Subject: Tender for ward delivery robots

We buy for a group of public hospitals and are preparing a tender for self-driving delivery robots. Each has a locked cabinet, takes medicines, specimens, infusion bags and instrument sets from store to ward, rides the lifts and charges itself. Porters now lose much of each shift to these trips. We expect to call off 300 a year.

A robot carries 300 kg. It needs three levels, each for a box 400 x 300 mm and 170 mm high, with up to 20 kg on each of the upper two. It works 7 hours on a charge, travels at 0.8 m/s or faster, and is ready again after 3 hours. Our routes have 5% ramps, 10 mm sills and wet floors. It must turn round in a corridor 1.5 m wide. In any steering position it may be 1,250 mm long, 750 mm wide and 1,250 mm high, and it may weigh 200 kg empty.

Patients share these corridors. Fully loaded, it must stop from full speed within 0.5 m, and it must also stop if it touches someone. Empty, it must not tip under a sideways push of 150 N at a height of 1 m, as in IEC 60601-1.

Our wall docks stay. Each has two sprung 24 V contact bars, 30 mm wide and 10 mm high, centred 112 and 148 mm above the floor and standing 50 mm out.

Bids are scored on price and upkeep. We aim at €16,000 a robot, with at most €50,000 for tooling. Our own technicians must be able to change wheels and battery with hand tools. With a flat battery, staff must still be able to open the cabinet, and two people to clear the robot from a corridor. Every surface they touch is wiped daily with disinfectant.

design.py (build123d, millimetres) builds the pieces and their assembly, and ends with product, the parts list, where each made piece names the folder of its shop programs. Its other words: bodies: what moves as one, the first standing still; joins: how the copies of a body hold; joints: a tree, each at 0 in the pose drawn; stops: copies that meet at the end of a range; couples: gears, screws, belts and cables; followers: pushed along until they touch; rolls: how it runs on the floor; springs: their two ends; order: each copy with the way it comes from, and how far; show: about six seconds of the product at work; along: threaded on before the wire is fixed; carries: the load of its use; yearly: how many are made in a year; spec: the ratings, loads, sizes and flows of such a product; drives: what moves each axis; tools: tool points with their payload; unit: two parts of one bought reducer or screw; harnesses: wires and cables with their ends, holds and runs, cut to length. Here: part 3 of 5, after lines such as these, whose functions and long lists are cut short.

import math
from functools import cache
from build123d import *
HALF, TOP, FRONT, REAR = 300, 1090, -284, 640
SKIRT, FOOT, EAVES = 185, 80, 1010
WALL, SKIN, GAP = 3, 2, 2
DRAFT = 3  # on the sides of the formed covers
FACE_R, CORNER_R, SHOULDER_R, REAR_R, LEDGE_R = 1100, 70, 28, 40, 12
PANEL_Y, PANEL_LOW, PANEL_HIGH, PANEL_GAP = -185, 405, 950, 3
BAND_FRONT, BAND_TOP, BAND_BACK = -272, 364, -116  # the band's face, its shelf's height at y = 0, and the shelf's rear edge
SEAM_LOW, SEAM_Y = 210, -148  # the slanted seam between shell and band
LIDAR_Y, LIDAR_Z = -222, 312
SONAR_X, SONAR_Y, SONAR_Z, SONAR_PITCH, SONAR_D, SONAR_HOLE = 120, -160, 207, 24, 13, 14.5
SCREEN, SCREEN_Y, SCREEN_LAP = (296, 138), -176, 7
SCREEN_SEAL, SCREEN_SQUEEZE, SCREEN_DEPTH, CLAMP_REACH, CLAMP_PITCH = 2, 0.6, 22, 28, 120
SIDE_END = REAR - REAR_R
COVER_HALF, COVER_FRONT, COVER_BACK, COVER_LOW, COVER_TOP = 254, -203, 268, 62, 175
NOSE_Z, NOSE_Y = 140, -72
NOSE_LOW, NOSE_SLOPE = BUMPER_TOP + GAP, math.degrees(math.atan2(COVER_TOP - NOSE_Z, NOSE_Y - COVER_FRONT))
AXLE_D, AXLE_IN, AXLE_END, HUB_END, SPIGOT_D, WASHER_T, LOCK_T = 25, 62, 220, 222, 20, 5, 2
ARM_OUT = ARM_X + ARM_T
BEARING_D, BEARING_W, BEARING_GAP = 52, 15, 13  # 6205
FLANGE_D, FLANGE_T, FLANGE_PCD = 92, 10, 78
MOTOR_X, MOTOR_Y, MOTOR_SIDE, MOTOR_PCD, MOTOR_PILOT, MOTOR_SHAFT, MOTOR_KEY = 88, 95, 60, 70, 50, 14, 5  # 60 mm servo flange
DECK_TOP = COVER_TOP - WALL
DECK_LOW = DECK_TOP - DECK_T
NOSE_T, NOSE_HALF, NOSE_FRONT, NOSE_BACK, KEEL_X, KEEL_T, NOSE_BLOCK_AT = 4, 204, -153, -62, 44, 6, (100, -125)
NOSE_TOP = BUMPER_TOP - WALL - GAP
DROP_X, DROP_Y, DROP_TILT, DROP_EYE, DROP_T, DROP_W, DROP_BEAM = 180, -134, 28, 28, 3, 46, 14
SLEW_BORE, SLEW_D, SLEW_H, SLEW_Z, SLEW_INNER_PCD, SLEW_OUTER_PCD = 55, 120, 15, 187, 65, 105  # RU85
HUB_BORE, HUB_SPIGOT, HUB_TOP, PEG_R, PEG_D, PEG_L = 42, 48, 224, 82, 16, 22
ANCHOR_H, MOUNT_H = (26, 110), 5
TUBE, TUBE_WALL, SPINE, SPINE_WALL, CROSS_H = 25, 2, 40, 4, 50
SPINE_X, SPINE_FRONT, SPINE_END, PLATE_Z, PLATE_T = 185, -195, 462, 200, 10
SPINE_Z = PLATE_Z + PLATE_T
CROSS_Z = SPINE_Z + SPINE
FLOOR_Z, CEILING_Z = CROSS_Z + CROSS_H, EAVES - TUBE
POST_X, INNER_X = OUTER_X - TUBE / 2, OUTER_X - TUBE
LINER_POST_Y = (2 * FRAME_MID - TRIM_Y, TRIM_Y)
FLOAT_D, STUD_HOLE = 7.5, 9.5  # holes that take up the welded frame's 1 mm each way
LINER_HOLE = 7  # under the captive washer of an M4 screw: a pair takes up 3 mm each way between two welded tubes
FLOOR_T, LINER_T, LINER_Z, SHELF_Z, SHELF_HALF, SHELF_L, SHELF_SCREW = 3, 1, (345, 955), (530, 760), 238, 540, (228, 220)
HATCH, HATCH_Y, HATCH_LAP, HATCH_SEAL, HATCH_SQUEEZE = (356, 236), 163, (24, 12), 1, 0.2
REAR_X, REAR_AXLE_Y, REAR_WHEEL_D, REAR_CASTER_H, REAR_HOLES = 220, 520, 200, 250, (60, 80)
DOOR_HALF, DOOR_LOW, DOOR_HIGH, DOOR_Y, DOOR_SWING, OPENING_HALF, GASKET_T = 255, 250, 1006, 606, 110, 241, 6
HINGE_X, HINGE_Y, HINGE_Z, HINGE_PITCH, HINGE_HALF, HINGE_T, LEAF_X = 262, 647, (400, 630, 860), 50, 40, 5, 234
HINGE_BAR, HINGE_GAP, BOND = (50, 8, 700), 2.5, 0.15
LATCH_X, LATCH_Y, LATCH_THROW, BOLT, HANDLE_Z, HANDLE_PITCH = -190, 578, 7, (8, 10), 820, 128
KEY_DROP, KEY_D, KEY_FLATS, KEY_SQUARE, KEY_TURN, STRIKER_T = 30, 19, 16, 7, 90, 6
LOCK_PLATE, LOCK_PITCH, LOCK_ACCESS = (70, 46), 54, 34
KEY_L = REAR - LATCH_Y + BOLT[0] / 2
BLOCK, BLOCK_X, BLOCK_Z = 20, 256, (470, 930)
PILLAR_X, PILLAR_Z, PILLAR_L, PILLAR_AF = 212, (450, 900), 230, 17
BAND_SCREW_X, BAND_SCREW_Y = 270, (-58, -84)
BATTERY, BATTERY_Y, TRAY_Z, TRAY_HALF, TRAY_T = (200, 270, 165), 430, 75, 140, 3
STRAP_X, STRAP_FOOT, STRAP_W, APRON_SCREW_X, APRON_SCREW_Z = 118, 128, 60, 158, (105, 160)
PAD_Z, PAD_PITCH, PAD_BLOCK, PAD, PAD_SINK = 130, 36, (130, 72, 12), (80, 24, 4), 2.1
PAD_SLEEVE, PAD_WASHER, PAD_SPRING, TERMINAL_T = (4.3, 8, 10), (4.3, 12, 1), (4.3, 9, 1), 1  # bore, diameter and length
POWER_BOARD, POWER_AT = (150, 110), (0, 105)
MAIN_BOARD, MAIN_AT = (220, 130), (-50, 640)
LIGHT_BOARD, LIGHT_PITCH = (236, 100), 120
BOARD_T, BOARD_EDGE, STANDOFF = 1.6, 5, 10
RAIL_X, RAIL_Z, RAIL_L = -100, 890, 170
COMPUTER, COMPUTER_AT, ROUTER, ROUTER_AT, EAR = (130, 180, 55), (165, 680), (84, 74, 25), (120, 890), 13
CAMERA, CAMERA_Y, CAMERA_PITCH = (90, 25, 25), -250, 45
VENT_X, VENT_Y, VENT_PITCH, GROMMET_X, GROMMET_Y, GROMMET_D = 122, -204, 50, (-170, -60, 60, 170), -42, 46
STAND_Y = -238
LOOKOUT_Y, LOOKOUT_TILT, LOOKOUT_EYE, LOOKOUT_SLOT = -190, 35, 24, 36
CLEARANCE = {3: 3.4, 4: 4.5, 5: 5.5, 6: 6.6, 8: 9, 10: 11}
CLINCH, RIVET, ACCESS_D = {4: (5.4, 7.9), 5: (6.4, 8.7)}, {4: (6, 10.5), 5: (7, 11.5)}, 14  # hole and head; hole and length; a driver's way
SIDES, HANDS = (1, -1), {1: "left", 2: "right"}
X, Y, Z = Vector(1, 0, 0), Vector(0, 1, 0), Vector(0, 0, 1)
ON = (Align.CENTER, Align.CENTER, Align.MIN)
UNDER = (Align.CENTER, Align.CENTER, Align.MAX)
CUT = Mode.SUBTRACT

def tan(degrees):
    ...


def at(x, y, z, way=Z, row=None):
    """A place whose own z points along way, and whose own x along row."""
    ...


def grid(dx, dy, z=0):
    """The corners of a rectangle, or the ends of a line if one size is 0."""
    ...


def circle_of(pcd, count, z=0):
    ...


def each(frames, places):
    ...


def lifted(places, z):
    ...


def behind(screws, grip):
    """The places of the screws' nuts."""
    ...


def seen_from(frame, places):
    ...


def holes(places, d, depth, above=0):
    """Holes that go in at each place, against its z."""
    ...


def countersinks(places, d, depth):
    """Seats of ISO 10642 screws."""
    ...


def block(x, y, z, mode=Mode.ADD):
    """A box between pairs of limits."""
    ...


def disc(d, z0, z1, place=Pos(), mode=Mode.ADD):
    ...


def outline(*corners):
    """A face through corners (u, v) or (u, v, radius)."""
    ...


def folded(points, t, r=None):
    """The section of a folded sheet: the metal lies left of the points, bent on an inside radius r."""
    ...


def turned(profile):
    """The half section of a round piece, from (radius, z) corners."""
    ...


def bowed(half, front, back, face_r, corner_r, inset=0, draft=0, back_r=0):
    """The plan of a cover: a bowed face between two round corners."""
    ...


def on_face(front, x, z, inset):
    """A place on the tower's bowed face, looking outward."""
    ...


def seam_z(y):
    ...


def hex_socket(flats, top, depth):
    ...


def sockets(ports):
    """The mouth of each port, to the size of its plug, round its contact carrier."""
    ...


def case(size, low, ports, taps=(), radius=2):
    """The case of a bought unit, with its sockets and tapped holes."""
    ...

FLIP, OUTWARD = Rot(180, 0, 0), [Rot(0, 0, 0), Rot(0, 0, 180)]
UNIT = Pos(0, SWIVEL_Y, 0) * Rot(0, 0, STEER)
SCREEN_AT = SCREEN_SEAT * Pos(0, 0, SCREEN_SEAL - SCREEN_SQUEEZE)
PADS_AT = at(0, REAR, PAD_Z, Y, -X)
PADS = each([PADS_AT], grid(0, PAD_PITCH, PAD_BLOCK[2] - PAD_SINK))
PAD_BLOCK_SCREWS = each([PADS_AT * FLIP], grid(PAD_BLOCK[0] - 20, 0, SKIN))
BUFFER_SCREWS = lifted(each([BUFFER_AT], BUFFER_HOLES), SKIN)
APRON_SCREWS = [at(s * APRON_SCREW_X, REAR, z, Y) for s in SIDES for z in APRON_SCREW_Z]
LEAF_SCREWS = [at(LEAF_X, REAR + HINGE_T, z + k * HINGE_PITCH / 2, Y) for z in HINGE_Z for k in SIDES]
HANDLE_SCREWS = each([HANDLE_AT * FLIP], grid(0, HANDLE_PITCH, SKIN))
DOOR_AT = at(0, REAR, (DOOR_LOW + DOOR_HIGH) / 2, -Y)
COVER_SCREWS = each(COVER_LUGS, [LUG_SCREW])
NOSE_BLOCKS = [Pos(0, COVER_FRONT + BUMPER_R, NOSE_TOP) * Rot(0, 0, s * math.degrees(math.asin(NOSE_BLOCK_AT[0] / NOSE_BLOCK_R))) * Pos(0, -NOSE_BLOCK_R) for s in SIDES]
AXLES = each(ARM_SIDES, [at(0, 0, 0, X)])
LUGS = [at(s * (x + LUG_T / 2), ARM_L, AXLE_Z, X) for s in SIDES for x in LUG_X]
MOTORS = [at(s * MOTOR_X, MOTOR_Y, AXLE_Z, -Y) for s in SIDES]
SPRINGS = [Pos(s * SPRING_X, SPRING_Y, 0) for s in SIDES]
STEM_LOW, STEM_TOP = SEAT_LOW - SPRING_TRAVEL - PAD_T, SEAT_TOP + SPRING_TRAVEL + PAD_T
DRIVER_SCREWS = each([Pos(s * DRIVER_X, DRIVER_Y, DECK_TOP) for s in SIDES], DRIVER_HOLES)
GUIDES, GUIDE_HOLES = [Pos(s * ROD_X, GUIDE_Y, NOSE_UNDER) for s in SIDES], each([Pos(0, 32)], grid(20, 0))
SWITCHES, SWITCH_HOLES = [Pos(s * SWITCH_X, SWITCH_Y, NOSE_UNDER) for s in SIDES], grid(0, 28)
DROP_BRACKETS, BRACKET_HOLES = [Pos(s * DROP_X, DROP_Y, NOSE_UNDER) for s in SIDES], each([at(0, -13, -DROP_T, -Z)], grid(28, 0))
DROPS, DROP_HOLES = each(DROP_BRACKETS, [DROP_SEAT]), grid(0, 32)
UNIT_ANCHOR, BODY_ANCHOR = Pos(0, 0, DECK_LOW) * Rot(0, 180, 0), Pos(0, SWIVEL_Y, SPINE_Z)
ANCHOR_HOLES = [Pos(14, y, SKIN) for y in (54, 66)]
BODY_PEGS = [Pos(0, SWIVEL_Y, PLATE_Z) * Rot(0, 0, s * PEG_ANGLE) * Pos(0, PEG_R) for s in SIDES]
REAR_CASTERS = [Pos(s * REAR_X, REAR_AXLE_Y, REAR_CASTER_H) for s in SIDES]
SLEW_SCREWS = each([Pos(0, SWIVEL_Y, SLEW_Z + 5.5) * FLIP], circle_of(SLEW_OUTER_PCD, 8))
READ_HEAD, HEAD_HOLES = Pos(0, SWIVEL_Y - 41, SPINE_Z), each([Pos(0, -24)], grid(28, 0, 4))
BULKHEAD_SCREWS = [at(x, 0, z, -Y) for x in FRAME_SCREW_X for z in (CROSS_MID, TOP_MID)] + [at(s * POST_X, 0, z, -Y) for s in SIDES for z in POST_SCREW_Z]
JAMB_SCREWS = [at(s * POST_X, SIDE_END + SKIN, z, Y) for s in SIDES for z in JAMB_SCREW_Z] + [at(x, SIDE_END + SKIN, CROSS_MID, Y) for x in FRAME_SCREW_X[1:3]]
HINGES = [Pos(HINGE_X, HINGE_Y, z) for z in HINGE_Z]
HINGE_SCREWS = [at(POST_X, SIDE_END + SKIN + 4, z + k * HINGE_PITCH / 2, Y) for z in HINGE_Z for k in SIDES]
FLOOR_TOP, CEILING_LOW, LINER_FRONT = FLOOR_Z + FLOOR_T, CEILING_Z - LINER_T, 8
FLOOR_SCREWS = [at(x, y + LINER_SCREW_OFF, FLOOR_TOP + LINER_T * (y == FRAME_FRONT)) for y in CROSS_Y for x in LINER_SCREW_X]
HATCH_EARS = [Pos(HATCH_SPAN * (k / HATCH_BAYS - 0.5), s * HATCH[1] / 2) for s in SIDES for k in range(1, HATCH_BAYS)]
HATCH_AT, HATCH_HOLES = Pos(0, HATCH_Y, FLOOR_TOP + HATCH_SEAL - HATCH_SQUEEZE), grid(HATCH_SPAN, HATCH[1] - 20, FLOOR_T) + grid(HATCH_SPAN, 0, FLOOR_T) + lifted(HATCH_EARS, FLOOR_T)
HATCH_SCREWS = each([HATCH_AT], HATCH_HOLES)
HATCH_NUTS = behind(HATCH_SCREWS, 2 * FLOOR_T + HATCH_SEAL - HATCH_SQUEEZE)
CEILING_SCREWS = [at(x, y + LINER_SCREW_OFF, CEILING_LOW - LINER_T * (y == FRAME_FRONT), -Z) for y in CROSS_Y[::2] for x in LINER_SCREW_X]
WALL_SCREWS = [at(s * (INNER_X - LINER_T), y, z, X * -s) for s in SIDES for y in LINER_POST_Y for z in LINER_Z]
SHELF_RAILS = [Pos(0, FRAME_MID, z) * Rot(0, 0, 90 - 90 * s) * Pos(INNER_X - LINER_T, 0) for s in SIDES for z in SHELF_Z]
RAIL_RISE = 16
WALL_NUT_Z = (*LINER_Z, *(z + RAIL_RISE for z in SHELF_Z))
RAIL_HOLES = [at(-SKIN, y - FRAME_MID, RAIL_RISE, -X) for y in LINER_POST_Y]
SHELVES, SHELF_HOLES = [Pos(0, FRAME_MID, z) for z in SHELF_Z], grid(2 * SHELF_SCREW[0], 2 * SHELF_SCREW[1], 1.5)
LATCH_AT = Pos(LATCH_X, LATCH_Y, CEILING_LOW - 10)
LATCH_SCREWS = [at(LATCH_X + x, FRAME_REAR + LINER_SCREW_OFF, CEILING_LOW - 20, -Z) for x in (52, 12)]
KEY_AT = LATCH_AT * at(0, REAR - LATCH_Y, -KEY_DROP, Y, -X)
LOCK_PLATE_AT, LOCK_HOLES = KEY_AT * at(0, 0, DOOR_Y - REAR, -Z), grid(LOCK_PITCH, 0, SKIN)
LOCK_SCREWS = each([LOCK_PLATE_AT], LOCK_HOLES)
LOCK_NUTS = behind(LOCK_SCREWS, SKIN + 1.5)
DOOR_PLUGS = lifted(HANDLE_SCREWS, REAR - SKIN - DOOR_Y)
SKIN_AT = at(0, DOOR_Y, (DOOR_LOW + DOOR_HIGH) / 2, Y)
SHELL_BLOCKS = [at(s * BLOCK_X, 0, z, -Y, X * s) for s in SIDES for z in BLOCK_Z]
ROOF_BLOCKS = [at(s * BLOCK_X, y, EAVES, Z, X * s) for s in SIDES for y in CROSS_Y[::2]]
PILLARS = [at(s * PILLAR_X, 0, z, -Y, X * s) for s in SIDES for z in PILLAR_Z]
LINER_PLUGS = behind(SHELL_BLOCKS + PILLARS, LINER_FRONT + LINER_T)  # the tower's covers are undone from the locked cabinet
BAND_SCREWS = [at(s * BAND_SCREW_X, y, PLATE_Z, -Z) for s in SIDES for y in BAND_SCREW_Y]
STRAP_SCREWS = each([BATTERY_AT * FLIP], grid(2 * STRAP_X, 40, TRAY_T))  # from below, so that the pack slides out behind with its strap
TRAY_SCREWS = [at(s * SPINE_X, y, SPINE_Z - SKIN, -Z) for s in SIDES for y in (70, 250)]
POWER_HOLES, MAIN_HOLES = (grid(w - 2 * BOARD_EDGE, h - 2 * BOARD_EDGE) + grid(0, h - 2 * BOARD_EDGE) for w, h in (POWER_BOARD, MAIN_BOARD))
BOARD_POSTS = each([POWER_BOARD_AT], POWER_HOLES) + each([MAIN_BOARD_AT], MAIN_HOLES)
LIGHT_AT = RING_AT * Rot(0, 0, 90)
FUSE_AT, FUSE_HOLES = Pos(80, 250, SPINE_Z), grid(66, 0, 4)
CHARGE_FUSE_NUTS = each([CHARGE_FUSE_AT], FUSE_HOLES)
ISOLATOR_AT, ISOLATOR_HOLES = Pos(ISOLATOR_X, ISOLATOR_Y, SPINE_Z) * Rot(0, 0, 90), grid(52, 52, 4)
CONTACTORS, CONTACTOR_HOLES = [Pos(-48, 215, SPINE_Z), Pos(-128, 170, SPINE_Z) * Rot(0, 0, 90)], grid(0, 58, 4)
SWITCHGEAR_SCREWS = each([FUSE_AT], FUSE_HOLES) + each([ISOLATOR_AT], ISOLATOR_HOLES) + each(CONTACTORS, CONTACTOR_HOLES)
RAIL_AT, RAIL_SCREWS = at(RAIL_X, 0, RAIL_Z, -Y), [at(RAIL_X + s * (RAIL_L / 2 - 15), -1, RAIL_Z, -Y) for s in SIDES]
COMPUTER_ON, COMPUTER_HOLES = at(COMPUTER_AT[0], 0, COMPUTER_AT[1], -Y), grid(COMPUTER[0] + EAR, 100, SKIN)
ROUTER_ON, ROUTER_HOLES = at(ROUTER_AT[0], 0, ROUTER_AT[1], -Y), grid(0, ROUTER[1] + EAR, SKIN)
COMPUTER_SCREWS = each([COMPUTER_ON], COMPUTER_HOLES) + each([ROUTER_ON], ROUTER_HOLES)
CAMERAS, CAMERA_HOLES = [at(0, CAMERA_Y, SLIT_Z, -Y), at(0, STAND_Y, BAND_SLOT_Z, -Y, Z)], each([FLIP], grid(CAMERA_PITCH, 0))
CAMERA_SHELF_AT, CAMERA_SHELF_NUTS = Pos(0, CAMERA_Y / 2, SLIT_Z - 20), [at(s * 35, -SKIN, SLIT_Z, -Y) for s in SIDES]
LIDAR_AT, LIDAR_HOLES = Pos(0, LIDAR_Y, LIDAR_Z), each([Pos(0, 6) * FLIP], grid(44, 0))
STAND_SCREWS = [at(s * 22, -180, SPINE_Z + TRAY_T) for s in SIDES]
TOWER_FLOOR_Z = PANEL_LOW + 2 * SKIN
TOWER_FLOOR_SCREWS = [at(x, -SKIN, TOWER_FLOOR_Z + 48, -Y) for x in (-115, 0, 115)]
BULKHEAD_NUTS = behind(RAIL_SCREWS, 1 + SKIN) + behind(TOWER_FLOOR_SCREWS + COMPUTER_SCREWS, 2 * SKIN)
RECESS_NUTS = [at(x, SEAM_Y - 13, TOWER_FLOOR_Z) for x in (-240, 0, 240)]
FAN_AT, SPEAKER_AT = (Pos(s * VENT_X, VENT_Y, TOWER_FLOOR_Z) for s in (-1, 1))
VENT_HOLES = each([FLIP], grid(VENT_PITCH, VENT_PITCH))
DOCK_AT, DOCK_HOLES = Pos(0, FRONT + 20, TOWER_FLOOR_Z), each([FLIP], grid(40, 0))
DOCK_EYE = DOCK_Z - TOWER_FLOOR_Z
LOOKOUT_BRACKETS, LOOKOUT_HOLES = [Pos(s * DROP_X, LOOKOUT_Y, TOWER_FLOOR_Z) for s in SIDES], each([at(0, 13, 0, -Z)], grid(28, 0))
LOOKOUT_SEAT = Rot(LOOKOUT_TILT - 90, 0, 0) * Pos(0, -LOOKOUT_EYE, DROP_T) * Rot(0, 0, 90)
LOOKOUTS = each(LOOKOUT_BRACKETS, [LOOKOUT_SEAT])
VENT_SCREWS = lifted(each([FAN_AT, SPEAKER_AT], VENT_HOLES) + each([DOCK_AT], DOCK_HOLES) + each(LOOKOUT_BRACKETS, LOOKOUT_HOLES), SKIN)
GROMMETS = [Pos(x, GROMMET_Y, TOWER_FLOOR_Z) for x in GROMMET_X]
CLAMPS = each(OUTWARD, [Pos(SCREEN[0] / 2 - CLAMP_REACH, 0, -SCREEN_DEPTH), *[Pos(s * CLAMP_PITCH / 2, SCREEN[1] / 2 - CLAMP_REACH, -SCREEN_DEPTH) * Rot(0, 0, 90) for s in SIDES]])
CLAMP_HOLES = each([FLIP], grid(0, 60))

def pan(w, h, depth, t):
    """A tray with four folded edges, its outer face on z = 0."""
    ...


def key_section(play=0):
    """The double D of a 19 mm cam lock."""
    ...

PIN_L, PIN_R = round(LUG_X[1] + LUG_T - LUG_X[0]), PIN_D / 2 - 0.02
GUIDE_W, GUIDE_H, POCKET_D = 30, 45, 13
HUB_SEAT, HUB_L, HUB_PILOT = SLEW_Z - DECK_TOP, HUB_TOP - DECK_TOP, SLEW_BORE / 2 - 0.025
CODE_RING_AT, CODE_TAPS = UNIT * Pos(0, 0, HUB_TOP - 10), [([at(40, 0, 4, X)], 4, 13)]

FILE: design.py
# ---- Cabinet
def make_bulkhead():
    with BuildPart() as p:
        extrude(Plane.XZ * outline(*[(s * (HALF - 5), z, 3) for s, z in ((1, CROSS_Z), (1, EAVES), (-1, EAVES), (-1, CROSS_Z))]), -SKIN)
        holes(BULKHEAD_SCREWS, FLOAT_D, SKIN)
        holes(SHELL_BLOCKS + PILLARS + CAMERA_SHELF_NUTS, CLEARANCE[5], 2 * SKIN)
        holes(BULKHEAD_NUTS, CLINCH[4][0], SKIN)
        holes(BOARD_POSTS[6:], 4.2, STANDOFF + SKIN)
    return p.part


def liner_sheet(z, t):
    with BuildPart(mode=Mode.PRIVATE) as p:
        block((1 - INNER_X, INNER_X - 1), (LINER_FRONT, SIDE_END - 1), (z, z + t))
    return p.part


def hatch_opening():
    """The opening under the hatch, with an ear round each screw of its long edges."""
    with BuildSketch(mode=Mode.PRIVATE) as s:
        RectangleRounded(*HATCH, 12)
        with Locations(*HATCH_EARS):
            Rectangle(2 * HATCH_LAP[1], 2 * HATCH_LAP[1], mode=CUT)
        fillet(s.vertices(Select.LAST), 5)
    return s.sketch


def make_cargo_floor():
    with BuildPart() as p:
        add(liner_sheet(FLOOR_Z, FLOOR_T))
        holes(FLOOR_SCREWS, LINER_HOLE, 2 * FLOOR_T)
        holes(HATCH_NUTS, CLINCH[5][0], FLOOR_T)
        extrude(HATCH_AT * hatch_opening(), -2 * FLOOR_T, mode=CUT)
    return p.part


def hatch_plate(t):
    with BuildPart() as p:
        with BuildSketch():
            RectangleRounded(*(v + 2 * lap for v, lap in zip(HATCH, HATCH_LAP)), 12)
        extrude(amount=t)
        holes(HATCH_HOLES, CLEARANCE[5], FLOOR_T)
    return p.part


def make_floor_hatch():  # over the fuses, contactors and the battery's plug
    return hatch_plate(FLOOR_T)


def make_hatch_gasket():
    with BuildPart() as p:
        add(hatch_plate(HATCH_SEAL))
        extrude(hatch_opening(), HATCH_SEAL, mode=CUT)
    return p.part


LATCH_PORTS = {"io": ("JST PH 4", at(20, -30, 10))}


def make_ceiling():
    with BuildPart() as p:
        add(liner_sheet(CEILING_LOW, LINER_T))
        holes(CEILING_SCREWS + LATCH_SCREWS, LINER_HOLE, 25)
        holes([LATCH_AT * LATCH_PORTS["io"][1]], 20, 0, LINER_T)
        with Locations(*ROOF_BLOCKS):
            Box(14, 28, 3 * TUBE, mode=CUT)
    return p.part


def make_liner_front():
    with BuildPart() as p:
        extrude(Plane.YZ * folded([(30, CEILING_LOW), (LINER_FRONT, CEILING_LOW), (LINER_FRONT, FLOOR_TOP), (30, FLOOR_TOP)], LINER_T), INNER_X - 1.5, both=True)
        holes(FLOOR_SCREWS[:2] + CEILING_SCREWS[:2], LINER_HOLE, LINER_T)
        holes(LINER_PLUGS, ACCESS_D, LINER_T)
        for s in SIDES:  # the way to the roof's screws
            block((s * (BLOCK_X - 10), s * HALF), (0, 40), (CEILING_LOW - 3 * LINER_T, CEILING_Z), CUT)
    return p.part


def make_liner_side():
    with BuildPart() as p:
        block((-LINER_T / 2, LINER_T / 2), (LINER_FRONT + 2.5, SIDE_END - 1), (FLOOR_TOP + 1.5, CEILING_LOW - 1.5))
        holes([at(0, y, z, X) for y in LINER_POST_Y for z in WALL_NUT_Z], LINER_HOLE, 1, 1)
    return p.part


def make_shelf_rail():
    inward = SHELF_SCREW[0] + LINER_T - INNER_X
    with BuildPart() as p:
        extrude(Plane.XZ * folded([(inward - 9, -SKIN), (0, -SKIN), (0, RAIL_RISE + 9)], SKIN), SHELF_SCREW[1] + 20, both=True)
        holes(RAIL_HOLES, LINER_HOLE, SKIN)
        holes([Pos(inward, s * SHELF_SCREW[1]) for s in SIDES], CLINCH[4][0], SKIN)
    return p.part


def make_shelf():
    with BuildPart() as p:
        extrude(Plane.YZ * folded([(-SHELF_L / 2, -18), (-SHELF_L / 2, 0), (SHELF_L / 2, 0), (SHELF_L / 2, -18)], 1.5), SHELF_HALF, both=True)
        holes(SHELF_HOLES, LINER_HOLE, 1.5)
    return p.part


def door_opening(more):
    return Plane.XZ * outline(*[(s * (OPENING_HALF + more), z, 1 + more) for s, z in ((1, FLOOR_Z - more), (1, CEILING_Z + more), (-1, CEILING_Z + more), (-1, FLOOR_Z - more))])


def make_jamb():
    with BuildPart() as p:
        block((4 - HALF, HALF - 4), (0, SKIN), (CROSS_Z, EAVES - GAP))
        extrude(door_opening(0), -SKIN, mode=CUT)
        holes(seen_from(Pos(0, SIDE_END), JAMB_SCREWS + HINGE_SCREWS), FLOAT_D, 6)
    return p.part


def make_door_gasket():  # soft open-cell foam, squeezed by a third
    with BuildPart() as p:
        extrude(door_opening(10), -GASKET_T)
        extrude(door_opening(1), -GASKET_T, mode=CUT)
    return p.part


def make_door_skin():
    with BuildPart() as p:
        add(pan(2 * (DOOR_HALF - SKIN - BOND), DOOR_HIGH - DOOR_LOW - 2 * (SKIN + BOND), 24, 1.5))
        holes(seen_from(SKIN_AT, [LOCK_PLATE_AT]), LOCK_ACCESS, 1.5)
        holes(seen_from(SKIN_AT, LOCK_NUTS), CLINCH[4][0], 1.5)
        holes(seen_from(SKIN_AT, DOOR_PLUGS), ACCESS_D, 1.5)
    return p.part


def make_lock_plate():  # steadies the lock's barrel, and covers the box spanner's way to its nut
    with BuildPart() as p:
        with BuildSketch():
            RectangleRounded(*LOCK_PLATE, 8)
            add(key_section(0.3), mode=CUT)
        extrude(amount=SKIN)
        holes(LOCK_HOLES, CLEARANCE[5], SKIN)
    return p.part


def make_hinge_bar():  # spreads the hinges' load along the door
    w, t, length = HINGE_BAR
    with BuildPart() as p:
        block((DOOR_HALF - 5 - w, DOOR_HALF - 5), (-length / 2, length / 2), (SKIN, SKIN + t))
        holes(seen_from(DOOR_AT, LEAF_SCREWS), 5, HINGE_T + SKIN + t)
    return p.part


def make_hinge_post():
    base, back = SIDE_END + SKIN - HINGE_Y, REAR + HINGE_T - HINGE_Y
    with BuildPart() as p:
        block((-5.5, 34), (base, base + 4), (-HINGE_HALF, HINGE_HALF))
        block((-5.5, HINGE_T - 5.5), (base, -13), (-HINGE_HALF, HINGE_HALF))
        block((-5.5, HINGE_T - 5.5), (base, 0), (-HINGE_HALF, 0))
        extrude(Rot(0, 0, -DOOR_SWING) * outline((-18, back), (0, back), (0, 6), (-18, 3)), -HINGE_HALF)  # ends the door's swing
        disc(12, -HINGE_HALF, 0)
        disc(7, 0, 30)
        holes(seen_from(HINGES[0], HINGE_SCREWS[:2]), CLEARANCE[5], 4)
    return p.part


def make_hinge_leaf():
    face = REAR - HINGE_Y
    with BuildPart() as p:
        block((-42, -9), (face, face + HINGE_T), (-HINGE_HALF, HINGE_HALF))
        block((-9, 0), (face, face + HINGE_T), (0, HINGE_HALF))
        disc(12, 0, HINGE_HALF)
        disc(7.1, 0, 31, mode=CUT)
        holes(seen_from(HINGES[0], LEAF_SCREWS[:2]), CLEARANCE[6], HINGE_T)  # wide, to set the door
    return p.part


HANDLE_TAPS = [(each([FLIP], grid(0, HANDLE_PITCH)), 5, 12)]


def make_handle():
    with BuildPart() as p:
        extrude(Plane.YZ * folded([(6 - HANDLE_PITCH / 2, 0), (6 - HANDLE_PITCH / 2, 26), (HANDLE_PITCH / 2 - 6, 26), (HANDLE_PITCH / 2 - 6, 0)], 12, 8), 6, both=True)
        holes(*HANDLE_TAPS[0])
    return p.part


def make_latch_case():  # its motor and the bolt's spring are inside
    w, h = (v / 2 + 0.05 for v in BOLT)
    with BuildPart() as p:
        block((5, 60), (-50, 18), (-10, 10))
        block((0, 22 + LATCH_THROW), (-w, w), (-h, h), CUT)
        holes(seen_from(LATCH_AT, LATCH_SCREWS), CLEARANCE[4], 20)
        sockets(LATCH_PORTS)
    return p.part


def make_latch_bolt():  # the striker pushes it back by its bevel as the door shuts
    w, tip = BOLT[0] / 2, -1.5
    with BuildPart() as p:
        extrude(outline((tip, -w), (22, -w), (22, w), (tip + LATCH_THROW, w), (tip, w - LATCH_THROW)), BOLT[1] / 2, both=True)
    return p.part


def make_striker():  # bears 850 N; the key swings it off the bolt, which opens a robot without power
    half = [(12, -12, 8), (12, 6), (4, KEY_DROP - 11), (4, KEY_DROP + BOLT[1] / 2, 1)]
    with BuildPart() as p:
        with BuildSketch():
            add(outline(*half, *[(-x, *rest) for x, *rest in half[::-1]]))
            Rectangle(KEY_SQUARE + 0.2, KEY_SQUARE + 0.2, mode=CUT)
        extrude(amount=-STRIKER_T)
    return p.part


def make_key_barrel():
    with BuildPart() as p:
        extrude(key_section(), 4 - KEY_L)
        disc(KEY_D + 4, 0, 3)
        chamfer(p.edges().sort_by(Axis.Z)[-1], 1.5)
        holes([Pos()], 12.1, KEY_L, 3)
    return p.part


PLUG_END = 0.2 - KEY_L - STRIKER_T
PLUG_TAPS = [([at(0, 0, PLUG_END, -Z)], 5, 12)]


def make_key_plug():
    with BuildPart() as p:
        disc(12, -KEY_L, 3)
        disc(15, -KEY_L, 3.9 - KEY_L)
        with Locations((0, 0, PLUG_END)):
            Box(KEY_SQUARE, KEY_SQUARE, STRIKER_T, align=ON)
        block((-1, 1), (-4, 4), (-20, 3), CUT)
        holes(*PLUG_TAPS[0])
    return p.part


# ---- What holds the covers and the sensors
BLOCK_REACH, PANEL_BLOCK = HALF - WALL - BLOCK_X, 30
PANEL_SLOPE = math.degrees(math.asin(PILLAR_X / (FACE_R - WALL)))
PANEL_BLOCK_L = -on_face(FRONT, PILLAR_X, 0, WALL).position.Y - PILLAR_L - 0.1


def make_cover_block():
    with BuildPart() as p:
        extrude(Plane.XZ * outline((-BLOCK / 2, 0), (BLOCK_REACH, 0), (BLOCK_REACH - BLOCK * tan(DRAFT), BLOCK), (-BLOCK / 2, BLOCK)), BLOCK / 2, both=True)
        holes([FLIP], 6, 13)
    return p.part


def make_panel_block():
    half = PANEL_BLOCK / 2
    with BuildPart() as p:
        extrude(Plane.XZ * outline((-half, 0), (half, 0), *[(x, PANEL_BLOCK_L - x * tan(PANEL_SLOPE)) for x in (half, -half)]), half, both=True)
        holes([FLIP], 6, 13)
    return p.part


NOSE_BLOCK_L = NOSE_Z + (NOSE_BLOCK_AT[1] - COVER_FRONT) * tan(NOSE_SLOPE) - WALL / math.cos(math.radians(NOSE_SLOPE)) - NOSE_TOP - 0.1


def make_nose_block():
    half = BLOCK / 2
    with BuildPart() as p:
        extrude(Plane.YZ * outline((-half, 0), (half, 0), *[(y, NOSE_BLOCK_L + y * tan(NOSE_SLOPE)) for y in (half, -half)]), half, both=True)
        holes([FLIP], 6, 13)
    return p.part


def make_band_block():
    ends = (BAND_SCREW_Y[0] + 12, BAND_SCREW_Y[1] - 12)
    with BuildPart() as p:
        extrude(outline(*[(HALF - WALL - BAND_SCREW_X + y * tan(DRAFT), y) for y in ends], *[(-10, y) for y in ends[::-1]]), BLOCK / 2, both=True)
        holes([Pos(0, y, BLOCK / 2) for y in BAND_SCREW_Y], 6, BLOCK)
    return p.part


def make_pillar():
    with BuildPart() as p:
        with BuildSketch():
            RegularPolygon(PILLAR_AF / 2, 6, major_radius=False)
        extrude(amount=PILLAR_L)
        holes([FLIP, Pos(0, 0, PILLAR_L)], 5, 15)
    return p.part


def make_tower_floor():  # the ceiling of the lidar recess
    low = TOWER_FLOOR_Z - SKIN
    with BuildPart() as p:
        extrude(Pos(0, 0, low) * bowed(HALF, FRONT, -3, FACE_R, CORNER_R, WALL + 1.5, DRAFT), SKIN, dir=Z)
        extrude(Plane.YZ * folded([(-12, low), (0, low), (0, low + 60)], SKIN), 190, both=True)
        holes(TOWER_FLOOR_SCREWS + VENT_SCREWS, CLEARANCE[4], SKIN)
        holes(RECESS_NUTS, 6.4, SKIN)
        holes(GROMMETS, GROMMET_D, SKIN)
        with BuildSketch(FAN_AT, SPEAKER_AT):
            with GridLocations(0, 8, 1, 6):
                SlotOverall(38, 5)
        extrude(amount=-SKIN, mode=CUT)
        with BuildSketch(*LOOKOUT_BRACKETS), Locations((0, -LOOKOUT_EYE / math.sin(math.radians(LOOKOUT_TILT)) - SKIN)):
            RectangleRounded(DROP_BEAM + 2, LOOKOUT_SLOT, 4)
        extrude(amount=-SKIN, mode=CUT)
    return p.part


def make_recess_wall():
    with BuildPart() as p:
        extrude(Plane.YZ * folded([(SEAM_Y - 23, PANEL_LOW), (SEAM_Y - 1, PANEL_LOW), (BAND_BACK + 2, seam_z(BAND_BACK + 3))], SKIN), HALF - 13, both=True)
        holes(RECESS_NUTS, CLEARANCE[5], 2 * SKIN)
    return p.part


def make_camera_shelf():
    with BuildPart() as p:
        add(pan(110, -CAMERA_Y, 36, SKIN))
        holes(seen_from(CAMERA_SHELF_AT, CAMERA_SHELF_NUTS), 6.4, SKIN)
        holes(seen_from(CAMERA_SHELF_AT, CAMERAS[:1]), 16, SKIN)
        holes(seen_from(CAMERA_SHELF_AT, each(CAMERAS[:1], CAMERA_HOLES)), CLEARANCE[3], 0, SKIN)
    return p.part


def make_lidar_stand():
    with BuildPart() as p:
        extrude(Plane.YZ * folded([(LIDAR_Y + 30, LIDAR_Z), (STAND_Y, LIDAR_Z), (STAND_Y, SPINE_Z), (-168, SPINE_Z)], TRAY_T), 34, both=True)
        holes(STAND_SCREWS, CLEARANCE[5], TRAY_T)
        holes(each([LIDAR_AT], LIDAR_HOLES), CLEARANCE[4], 0, TRAY_T)
        holes(lifted(each([LIDAR_AT], LIDAR_HOLES), LIDAR_Z - SPINE_Z), 11, TRAY_T)
        holes(CAMERAS[1:], 16, TRAY_T)
        holes(each(CAMERAS[1:], CAMERA_HOLES), CLEARANCE[3], 0, TRAY_T)
    return p.part


def make_lookout_bracket():  # aims its drop sensor out of the lidar recess at the floor 725 ahead of the drive axle
    leg = LOOKOUT_EYE + 12
    with BuildPart() as p:
        extrude(Plane.YZ * folded([(-leg * math.sin(math.radians(LOOKOUT_TILT)), leg * math.cos(math.radians(LOOKOUT_TILT))), (0, 0), (20, 0)], DROP_T), DROP_W / 2, both=True)
        holes(LOOKOUT_HOLES + each([LOOKOUT_SEAT], DROP_HOLES), 4, DROP_T)
        holes([LOOKOUT_SEAT], DROP_BEAM, DROP_T)
    return p.part


def make_screen_clamp():
    with BuildPart() as p:
        extrude(Plane.XZ * folded([(-10, -SKIN), (CLAMP_REACH, -SKIN), (CLAMP_REACH, SCREEN_DEPTH - SCREEN_SEAL + SCREEN_SQUEEZE - WALL)], SKIN), 40, both=True)
        holes(CLAMP_HOLES, CLEARANCE[4], 0, SKIN)
    return p.part


PAD_HOLES, SLEEVE_HOLE = grid(PAD[0] / 2, 0), PAD_SLEEVE[1] + 0.5

def make_pad_insulator():
    with BuildPart() as p:
        with BuildSketch():
            RectangleRounded(*PAD_BLOCK[:2], 8)
        extrude(amount=PAD_BLOCK[2])
        with BuildSketch(*grid(0, PAD_PITCH, PAD_BLOCK[2])):
            RectangleRounded(PAD[0] + 0.6, PAD[1] + 0.6, 6)
        extrude(amount=-PAD_SINK, mode=CUT)
        holes(each(grid(0, PAD_PITCH), PAD_HOLES), SLEEVE_HOLE, 0, PAD_BLOCK[2])
        holes(seen_from(PADS_AT, PAD_BLOCK_SCREWS), 5, SKIN + PAD_BLOCK[2])
    return p.part


def make_charging_pad():
    with BuildPart() as p:
        with BuildSketch():
            RectangleRounded(*PAD[:2], 6)
        extrude(amount=PAD[2])
        countersinks(lifted(PAD_HOLES, PAD[2]), 4, PAD[2])
    return p.part


# ---- Circuit boards
BOARD_STUDS = {"J1": (56, 26), "J2": (20, 42), "J3": (-12, 28), "J4": (-58, 14)}
DRIVE_FUSES = [Pos(x, -13) for x in (-24, -54)]


def board(size, places, pegs=(), radius=3):
    with BuildPart() as p:
        with BuildSketch():
            RectangleRounded(*size, radius)
        extrude(amount=BOARD_T)
        holes(places, 3.2, 0, BOARD_T)
        for peg in pegs:
            holes([peg], 2.4, 0, BOARD_T)
    return p.part


def make_power_board():
    return board(POWER_BOARD, POWER_HOLES, DRIVE_FUSES)


def make_interface_board():
    return board(MAIN_BOARD, MAIN_HOLES)


def make_light_board():
    return board(LIGHT_BOARD, grid(LIGHT_PITCH, 0))


# ---- Bought electrics
BATTERY_PORTS = {"main": ("SB50", at(0, -BATTERY[1] / 2, 150, -Y)), "charge": ("XT60", at(0, BATTERY[1] / 2, 120, Y)), "remote": ("JST PH 5", at(-34, -BATTERY[1] / 2, 150, -Y))}


def make_battery():
    w, h = BATTERY[0] / 2, BATTERY[2]
    with BuildPart() as p:
        add(case(BATTERY, 0, BATTERY_PORTS, radius=8))
        extrude(Plane.XZ * folded([(SKIN - w, 0), (SKIN - w, h - SKIN), (w - SKIN, h - SKIN), (w - SKIN, 0)], 6, 3), STRAP_W / 2 + 0.2, both=True, mode=CUT)
    return p.part


FUSE_STUDS, ISOLATOR_STUDS, CONTACTOR_STUDS = grid(30, 0, 18), grid(26, 0, 36), grid(24, 0, 54)
CONTACTOR_LEAD = at(0, -21, 30, -Y)


def make_fuse():
    with BuildPart() as p:
        block((-39, 39), (-10, 10), (0, 4))
        block((-26, 26), (-12, 12), (0, 18))
        block((-6, 6), (-6, 6), (18, 25))
        for stud in FUSE_STUDS:
            disc(5, 0, 10, stud)
        holes(FUSE_HOLES, CLEARANCE[4], 4)
    return p.part


def make_isolator():  # its knob hangs just inside the left skirt's arch, outside the drive unit's sweep
    with BuildPart() as p:
        block((-32, 32), (-32, 32), (0, 4))
        disc(52, 4, 36)
        disc(42, -12, 0)
        block((-20, 20), (-5, 5), (-26, -12))
        for stud in ISOLATOR_STUDS:
            disc(6, 0, 12, stud)
        holes(ISOLATOR_HOLES, CLEARANCE[4], 4)
    return p.part


def make_contactor():
    with BuildPart() as p:
        block((-9, 9), (-35, 35), (0, 4))
        disc(42, 0, 54)
        for stud in CONTACTOR_STUDS:
            disc(5, 0, 10, stud)
        holes(CONTACTOR_HOLES, CLEARANCE[4], 4)
    return p.part


def make_din_rail():  # EN 60715, 35 x 7.5
    with BuildPart() as p:
        extrude(Plane.YZ * folded([(-17.5, 6.5), (-13.5, 6.5), (-13.5, 0), (13.5, 0), (13.5, 6.5), (17.5, 6.5)], 1, 0.8), RAIL_L / 2, both=True)
        holes(seen_from(RAIL_AT, RAIL_SCREWS), CLEARANCE[4], 1)
    return p.part


def rail_module(size, ports):
    """A case whose foot clips over the rail's lips."""
    with BuildPart() as p:
        add(case(size, -4, ports))
        block((-size[0], size[0]), (-17.55, 17.55), (-1.05, 0), CUT)
        block((-size[0], size[0]), (-17, 17), (-4, 0), CUT)
    return p.part


CONVERTER_PORTS = {"in": ("pluggable 5.08 2", at(0, 45, 30, Y)), "out": ("pluggable 5.08 2", at(0, -45, 30, -Y))}
RELAY_PORTS = {name: (f"pluggable 3.81 {pins}", at(x, -50, z, -Y, Z)) for name, pins, x, z in (("io", 16, 12, 55), ("guards", 10, -12, 82), ("speed", 9, -12, 36))}


def make_converter():
    return rail_module((52, 90, 55), CONVERTER_PORTS)


def make_safety_relay():
    return rail_module((45, 100, 110), RELAY_PORTS)


COMPUTER_PORTS = {name: (plug, at(x, s * COMPUTER[1] / 2, z, Y * s)) for name, plug, x, s, z in (
    ("power", "pluggable 5.08 2", -50, 1, 20), ("router", "RJ45", -25, 1, 16), ("camera", "USB-A", -5, 1, 36), ("reader", "USB-A", 15, 1, 16), ("screen", "USB-C", 22, 1, 36),
    ("can", "pluggable 3.81 3", -50, -1, 30), ("low camera", "USB-A", -15, -1, 34), ("lidar", "RJ45", 15, -1, 34), ("speaker", "pluggable 3.81 2", 45, -1, 34))}
ROUTER_PORTS = {"lan": ("RJ45", at(-ROUTER[0] / 2, 15, 14, -X)), "power": ("Micro-Fit 2x1", at(-ROUTER[0] / 2, -15, 14, -X))}


def make_computer():
    with BuildPart() as p:
        add(case(COMPUTER, 0, COMPUTER_PORTS))
        Box(COMPUTER[0] + 2 * EAR, 120, SKIN, align=ON)
        holes(COMPUTER_HOLES, CLEARANCE[4], SKIN)
        with Locations((0, 0, COMPUTER[2])), GridLocations(8, 0, 15, 1):
            Box(5, COMPUTER[1], 10, align=UNDER, mode=CUT)
    return p.part


def make_router():  # with its two aerials
    with BuildPart() as p:
        add(case(ROUTER, 0, ROUTER_PORTS))
        Box(40, ROUTER[1] + 2 * EAR, SKIN, align=ON)
        holes(ROUTER_HOLES, CLEARANCE[4], SKIN)
        for x in (-26, 15):
            disc(10, 0, 105, at(x, ROUTER[1] / 2, 16, Y))
    return p.part


CAMERA_PORTS = {"usb": ("USB-C", FLIP)}
LIDAR_PORTS = {"lan": ("M12 4", at(14, 30, 18, Y)), "power": ("M12 8", at(-14, 30, 18, Y))}


def make_depth_camera():
    with BuildPart() as p:
        with BuildSketch():
            SlotOverall(*CAMERA[:2])
        extrude(amount=CAMERA[2])
        holes([Pos(x, 0, CAMERA[2]) for x in (-32, -17, 10, 32)], 10, 1)
        holes(CAMERA_HOLES, 3, 7)
        sockets(CAMERA_PORTS)
    return p.part


def make_lidar():
    return case((68, 60, 40), 0, LIDAR_PORTS, [(LIDAR_HOLES, 4, 8)], 5)


def make_lidar_hood():
    with BuildPart() as p:
        revolve(turned([(0, 0), (20, 0), (24, 34, 4), (0, 34)]))
    return p.part


SONAR_PORTS = {"io": ("JST PH 3", at(0, 0, -14, -Z))}


def make_sonar():
    with BuildPart() as p:
        add(case((42, 20, 14), -14, SONAR_PORTS))
        for eye in grid(SONAR_PITCH, 0):
            disc(SONAR_D, 0, 2.5, eye)
    return p.part


DOCK_PORTS, SCREEN_PORTS = {"io": ("JST PH 3", at(0, 10, 22, Y))}, {"usb": ("USB-C", at(80, 20, -SCREEN_DEPTH, -Z))}
READER_PORTS, BUTTON_PORTS = {"usb": ("USB-C", at(0, 0, -12, -Z))}, {"io": ("Micro-Fit 2x2", at(0, 0, -38, -Z))}
INDICATOR_PORTS, VENT_LEAD = {"io": ("JST PH 2", at(0, 0, -10, -Z))}, at(0, 30, 15, Y)
SCREEN_TAPS = [(each(CLAMPS, CLAMP_HOLES), 4, 8)]


def make_dock_sensor():
    with BuildPart() as p:
        add(case((64, 20, 36), 0, DOCK_PORTS, [(DOCK_HOLES, 4, 8)]))
        holes([at(x, -10, DOCK_EYE, -Y) for x in (-22, 0, 22)], 8, 1)
    return p.part


def make_touchscreen():
    with BuildPart() as p:
        with BuildSketch():
            RectangleRounded(*SCREEN, 6)
        extrude(amount=1.5)
        add(case((*(v - 2 * SCREEN_LAP - 2 for v in SCREEN), SCREEN_DEPTH), -SCREEN_DEPTH, SCREEN_PORTS, SCREEN_TAPS, 6))
    return p.part


def make_card_reader():
    return case((70, 50, 12), -12, READER_PORTS)


def make_indicator_lamp():
    return case((16, 16, 10), -10, INDICATOR_PORTS)


BUTTON_STROKE = 4


def make_button_body():
    with BuildPart() as p:
        disc(22, -38, 0)
        disc(30, 0, 5)
        holes([Pos(0, 0, 5)], 12.1, 8)
        disc(16, -5 - BUTTON_STROKE, -3, mode=CUT)
        sockets(BUTTON_PORTS)
    return p.part


def make_button_cap():
    with BuildPart() as p:
        revolve(turned([(0, -5), (7.5, -5), (7.5, -3), (6, -3), (6, 5 + BUTTON_STROKE), (20, 5 + BUTTON_STROKE), (20, 21, 6), (0, 21)]))
    return p.part


KEY_PORTS = {"io": ("Micro-Fit 2x3", at(0, 0, -38, -Z))}


def make_key_switch():  # turns the robot on and off, and in its third position opens the brakes
    with BuildPart() as p:
        disc(22, -38, 0)
        disc(30, 0, 5)
        disc(18, 5, 14)
        block((-1, 1), (-4, 4), (0, 14), CUT)
        sockets(KEY_PORTS)
    return p.part


def make_button_nut():
    return nut(22, 27, 4)


def make_fan():
    with BuildPart() as p:
        add(case((60, 60, 25), 0, {}, [(VENT_HOLES, 4, 8)], 4))
        disc(56, 0, 25, mode=CUT)
        disc(26, 1, 24)
        with Locations(*each(circle_of(40, 7, 12.5), [Rot(40, 0, 0)])):
            Box(18, 1.2, 16)
    return p.part


def make_speaker():
    with BuildPart() as p:
        add(case((60, 60, 28), 0, {}, [(VENT_HOLES, 4, 8)], 4))
        revolve(turned([(0, 0), (25, 0), (8, 9), (0, 6)]), mode=CUT)
    return p.part


def make_grommet():
    r, t = GROMMET_D / 2, SKIN
    with BuildPart() as p:
        revolve(turned([(r - 3, 2, 1.5), (r + 3, 2), (r + 3, 0), (r, 0), (r, -t), (r + 1.5, -t), (r, -t - 3), (r - 3, -t - 3, 1.5)]))
    return p.part


def make_blanking_plug():
    with BuildPart() as p:
        disc(ACCESS_D + 3, 0, 1)
        disc(ACCESS_D, -3, 0)
    return p.part


def make_tie_mount():
    with BuildPart() as p:
        block((-9, 9), (-9, 9), (0, 1.5))
        block((-4, 4), (-5, 5), (1.5, MOUNT_H))
        block((-4, 4), (-2.5, 2.5), (1.5, MOUNT_H - 1.5), CUT)
    return p.part


# ---- Standard parts
HEADS = {"ISO4762": {3: (5.5, 3), 4: (7, 4), 5: (8.5, 5), 6: (10, 6), 8: (13, 8), 10: (16, 10)},
         "ISO7380": {3: (5.7, 1.65), 4: (7.6, 2.2), 5: (9.5, 2.75), 6: (10.5, 3.3)}}
FLANGED, SECURITY, CAPTIVE = "flanged button screw ISO 7380-2", "pin-hex security button screw", "button screw with captive large washer"
HEADS |= dict.fromkeys((FLANGED, SECURITY, CAPTIVE), HEADS["ISO7380"])
CAPTIVE_D, CAPTIVE_T = 12, 1  # ISO 7093 for M4
SHOULDERS = {8: (6, 11, 13, 5.5), 10: (8, 13, 16, 7)}  # ISO 7379: thread and its length, head and its height


@cache
def make_screw(name):
    """A socket screw by its standard and size, such as ISO4762 M5x16."""
    standard, size = name.split(" M")
    d, length = map(int, size.split("x"))
    with BuildPart() as p:
        if standard == "ISO10642":
            top, head = 0, [(d / 2, -0.62 * d), (1.12 * d, 0)]
        elif standard == "ISO4026":
            top, head = 0, [(d / 2, 0)]
        else:
            across, top = HEADS[standard][d]
            crown = [(across / 2, 0.9 * top), (0.45 * across, top)] if standard == "ISO4762" else [(across / 2, 0.15 * top), (0.45 * across, 0.4 * top), (0.3 * across, top)]
            head = [(d / 2, 0), (across / 2, 0), *crown]
        revolve(turned([(0, -length), (0.4 * d, -length), (d / 2, 0.1 * d - length), *head, (0, top)]))
        hex_socket({"ISO4762": 0.8, "ISO4026": 0.5}.get(standard, 0.6) * d, top, 0.4 * d)
        if standard == FLANGED:
            disc(2.36 * d, 0, 0.2 * d)
        if standard == SECURITY:
            disc(0.25 * d, top - 0.4 * d, top)
        if standard == CAPTIVE:
            disc(CAPTIVE_D, -CAPTIVE_T, 0)
    return p.part


def make_shoulder_screw(d, length):
    thread_d, thread_l, head_d, head_h = SHOULDERS[d]
    with BuildPart() as p:
        disc(thread_d, -thread_l, 0)
        disc(d, 0, length)
        disc(head_d, length, length + head_h)
        hex_socket(d / 2, length + head_h, 3)
    return p.part


def nut(d, flats, height, flange=0):
    with BuildPart() as p:
        with BuildSketch():
            RegularPolygon(flats / 2, 6, major_radius=False)
        extrude(amount=height)
        if flange:
            disc(flange, 0, 1)
        holes([Pos(0, 0, height)], d, height)
    return p.part


def make_clinch_nut(d):
    shank, head = (v / 2 for v in CLINCH[d])
    with BuildPart() as p:
        revolve(turned([(d / 2, -0.9), (shank, -0.9), (shank, 0), (head, 0), (head, 2), (d / 2, 2)]))
    return p.part


def make_rivet_nut(d):  # without the bulge that setting raises behind the wall
    across, length = RIVET[d]
    with BuildPart() as p:
        disc(across, -length, 0)
        holes([Pos()], d, length)
        holes([Pos()], CLEARANCE[d], d)
    return p.part


def make_weld_stud():
    with BuildPart() as p:
        disc(7.5, 0, 0.8)
        disc(5, 0, 10)
    return p.part


def make_bearing_inner():
    with BuildPart() as p:
        revolve(turned([(AXLE_D / 2, 0, 1), (16.8, 0), (16.8, BEARING_W), (AXLE_D / 2, BEARING_W, 1)]))
    return p.part


def make_bearing_outer():
    with BuildPart() as p:
        revolve(turned([(16.85, 0.3), (22, 0.3), (22, 0), (BEARING_D / 2, 0, 1), (BEARING_D / 2, BEARING_W, 1), (22, BEARING_W), (22, BEARING_W - 0.3), (16.85, BEARING_W - 0.3)]))
    return p.part


def make_insert():
    with BuildPart() as p:
        disc(6, -10, 0)
        holes([Pos()], 5, 10)
    return p.part


# ---- Where the repeated pieces go
def in_unit(places):
    return each([UNIT], places)


PAD_SCREWS = lifted(each(PADS, PAD_HOLES), PAD[2])
# Each screw clamps pad, sleeve and washer, and one of each pad's two the terminal too, metal to metal, under a conical spring washer; the insulator lies between pad and washer with 0.1 of play.
PAD_SLEEVES = behind(PAD_SCREWS, PAD[2])
PAD_WASHERS = lifted(PAD_SLEEVES, PAD_SLEEVE[2])
PAD_LUGS = lifted(PAD_WASHERS[::3], PAD_WASHER[2])
PAD_SPRINGS = [washer * Pos(0, 0, PAD_WASHER[2] + TERMINAL_T * (k % 3 == 0)) for k, washer in enumerate(PAD_WASHERS)]
LIGHT_SCREWS = each([LIGHT_AT * FLIP], grid(LIGHT_PITCH, 0, 8 + BOARD_T))
SCREWS = {
    "Reducer screw": ("ISO4762 M6x30", in_unit(each(AXLES, circle_of(FLANGE_PCD, 4, ARM_OUT + FLANGE_T)))),
    "Motor screw": ("ISO4762 M5x16", in_unit(each(MOTORS, each([FLIP], circle_of(MOTOR_PCD, 4, 8))))),
    "Wheel screw": ("ISO4762 M10x20", in_unit(lifted(AXLES, HUB_END + WASHER_T + LOCK_T))),
    "Pin screw": ("ISO4026 M5x12", in_unit(each(LUGS, [at(0, -PIN_R - 12, 0, -Y)]))),
    "Deck screw": ("ISO10642 M8x20", in_unit(lifted(SPRINGS, DECK_TOP))),
    "Stem screw": ("ISO4762 M6x12", in_unit(each(SPRINGS, [at(0, 0, STEM_LOW - 1.6, -Z)]))),
    "Driver screw": ("ISO10642 M4x16", in_unit(DRIVER_SCREWS)),
    "Nose screw": ("ISO7380 M5x12", in_unit(each(NOSE_BLOCKS, [at(0, 0, -NOSE_T, -Z)]))),
    "Drop bracket screw": ("ISO7380 M4x8", in_unit(each(DROP_BRACKETS, BRACKET_HOLES))),
    "Guide screw": ("ISO4762 M4x50", in_unit(each(each(GUIDES, GUIDE_HOLES), [at(0, 0, -GUIDE_H, -Z)]))),
    "Switch screw": ("ISO4762 M4x12", in_unit(lifted(each(SWITCHES, SWITCH_HOLES), NOSE_T))),
    "Sensor screw": ("ISO4762 M4x10", in_unit(lifted(each(DROPS, DROP_HOLES), 4)) + each([READ_HEAD], HEAD_HOLES) + lifted(each(LOOKOUTS, DROP_HOLES), 4)),
    "Anchor screw": ("ISO4762 M4x8", each([UNIT * UNIT_ANCHOR, BODY_ANCHOR], ANCHOR_HOLES)),
    "Cover screw": (f"{FLANGED} M5x12", in_unit(COVER_SCREWS)),
    "Hub screw": ("ISO4762 M5x35", in_unit(each([at(0, 0, DECK_LOW, -Z)], circle_of(SLEW_INNER_PCD, 8)))),
    "Code ring screw": ("ISO4026 M4x12", [CODE_RING_AT * at(HUB_PILOT + 12, 0, 4, X)]),
    "Swivel screw": ("ISO4762 M5x16", SLEW_SCREWS),
    "Peg screw": ("ISO4762 M8x20", lifted(BODY_PEGS, PLATE_T) + in_unit([at(0, PEG_R, DECK_LOW, -Z)])),
    "Rear caster screw": ("ISO4762 M8x14", each(each(REAR_CASTERS, [FLIP]), grid(*REAR_HOLES, 4))),
    "Strap screw": ("ISO7380 M5x8", STRAP_SCREWS),
    "Tray screw": (f"{CAPTIVE} M4x10", lifted(TRAY_SCREWS, CAPTIVE_T)),
    "Switchgear screw": ("ISO4762 M4x8", SWITCHGEAR_SCREWS),
    "Board screw": ("ISO7380 M3x6", lifted(BOARD_POSTS, BOARD_T)),
    "Bulkhead screw": (f"{FLANGED} M5x16", BULKHEAD_SCREWS),
    "Computer screw": ("ISO7380 M4x8", COMPUTER_SCREWS),
    "Bracket screw": ("ISO7380 M4x6", RAIL_SCREWS + TOWER_FLOOR_SCREWS),
    "Camera shelf screw": ("ISO7380 M5x8", each(CAMERA_SHELF_NUTS, [at(0, 0, -2 * SKIN, -Z)])),
    "Camera screw": ("ISO7380 M3x8", lifted(each(CAMERAS[:1], CAMERA_HOLES), SKIN) + lifted(each(CAMERAS[1:], CAMERA_HOLES), TRAY_T)),
    "Lidar screw": ("ISO4762 M4x10", lifted(each([LIDAR_AT], LIDAR_HOLES), TRAY_T)),
    "Stand screw": ("ISO4762 M5x10", STAND_SCREWS),
    "Recess screw": ("ISO7380 M5x8", each(RECESS_NUTS, [at(0, 0, -2 * SKIN, -Z)])),
    "Vent screw": ("ISO7380 M4x8", VENT_SCREWS),
    "Band screw": ("ISO4762 M5x16", BAND_SCREWS),
    "Clamp screw": ("ISO7380 M4x8", lifted(each([SCREEN_AT], SCREEN_TAPS[0][0]), SKIN)),
    "Light screw": ("ISO7380 M3x14", LIGHT_SCREWS),
    "Shell screw": ("ISO7380 M5x12", each(SHELL_BLOCKS, [at(0, 0, -SKIN, -Z)])),
    "Pillar stud": ("ISO4026 M5x20", each(PILLARS, [at(0, 0, PILLAR_L - 10, -Z)])),
    "Pillar screw": ("ISO7380 M5x12", each(PILLARS, [at(0, 0, -SKIN, -Z)])),
    "Roof screw": ("ISO7380 M5x12", each(ROOF_BLOCKS, [at(0, 0, -TUBE_WALL, -Z)])),
    "Floor screw": (f"{CAPTIVE} M4x16", lifted(FLOOR_SCREWS, CAPTIVE_T)),
    "Hatch screw": ("ISO7380 M5x10", HATCH_SCREWS),
    "Ceiling screw": (f"{CAPTIVE} M4x16", lifted(CEILING_SCREWS, CAPTIVE_T)),
    "Wall screw": (f"{CAPTIVE} M4x16", lifted(WALL_SCREWS + each(SHELF_RAILS, RAIL_HOLES), CAPTIVE_T)),
    "Shelf screw": (f"{CAPTIVE} M4x8", lifted(each(SHELVES, SHELF_HOLES), CAPTIVE_T)),
    "Jamb screw": (f"{FLANGED} M5x16", JAMB_SCREWS),
    "Hinge screw": ("ISO7380 M5x16", HINGE_SCREWS),
    "Leaf screw": (f"{SECURITY} M5x14", LEAF_SCREWS),
    "Handle screw": ("ISO7380 M5x12", HANDLE_SCREWS),
    "Latch screw": ("ISO4762 M4x30", LATCH_SCREWS),
    "Striker screw": (f"{FLANGED} M5x10", behind([KEY_AT], KEY_L + STRIKER_T)),
    "Lock screw": ("ISO7380 M4x6", LOCK_SCREWS),
    "Buffer screw": ("ISO7380 M5x10", BUFFER_SCREWS),
    "Apron screw": ("ISO7380 M5x8", APRON_SCREWS),
    "Insulator screw": ("ISO7380 M5x12", PAD_BLOCK_SCREWS),
    "Fuse screw": ("ISO7380 M4x10", behind(CHARGE_FUSE_NUTS, 4 + SKIN)),
    "Pad screw": ("ISO10642 M4x25", PAD_SCREWS),
}
FRONT_NUTS, BACK_NUTS = lifted(BULKHEAD_SCREWS, -SKIN), lifted(JAMB_SCREWS, -SKIN)
SHELF_NUTS = behind(each(SHELVES, SHELF_HOLES), 1.5 + SKIN)
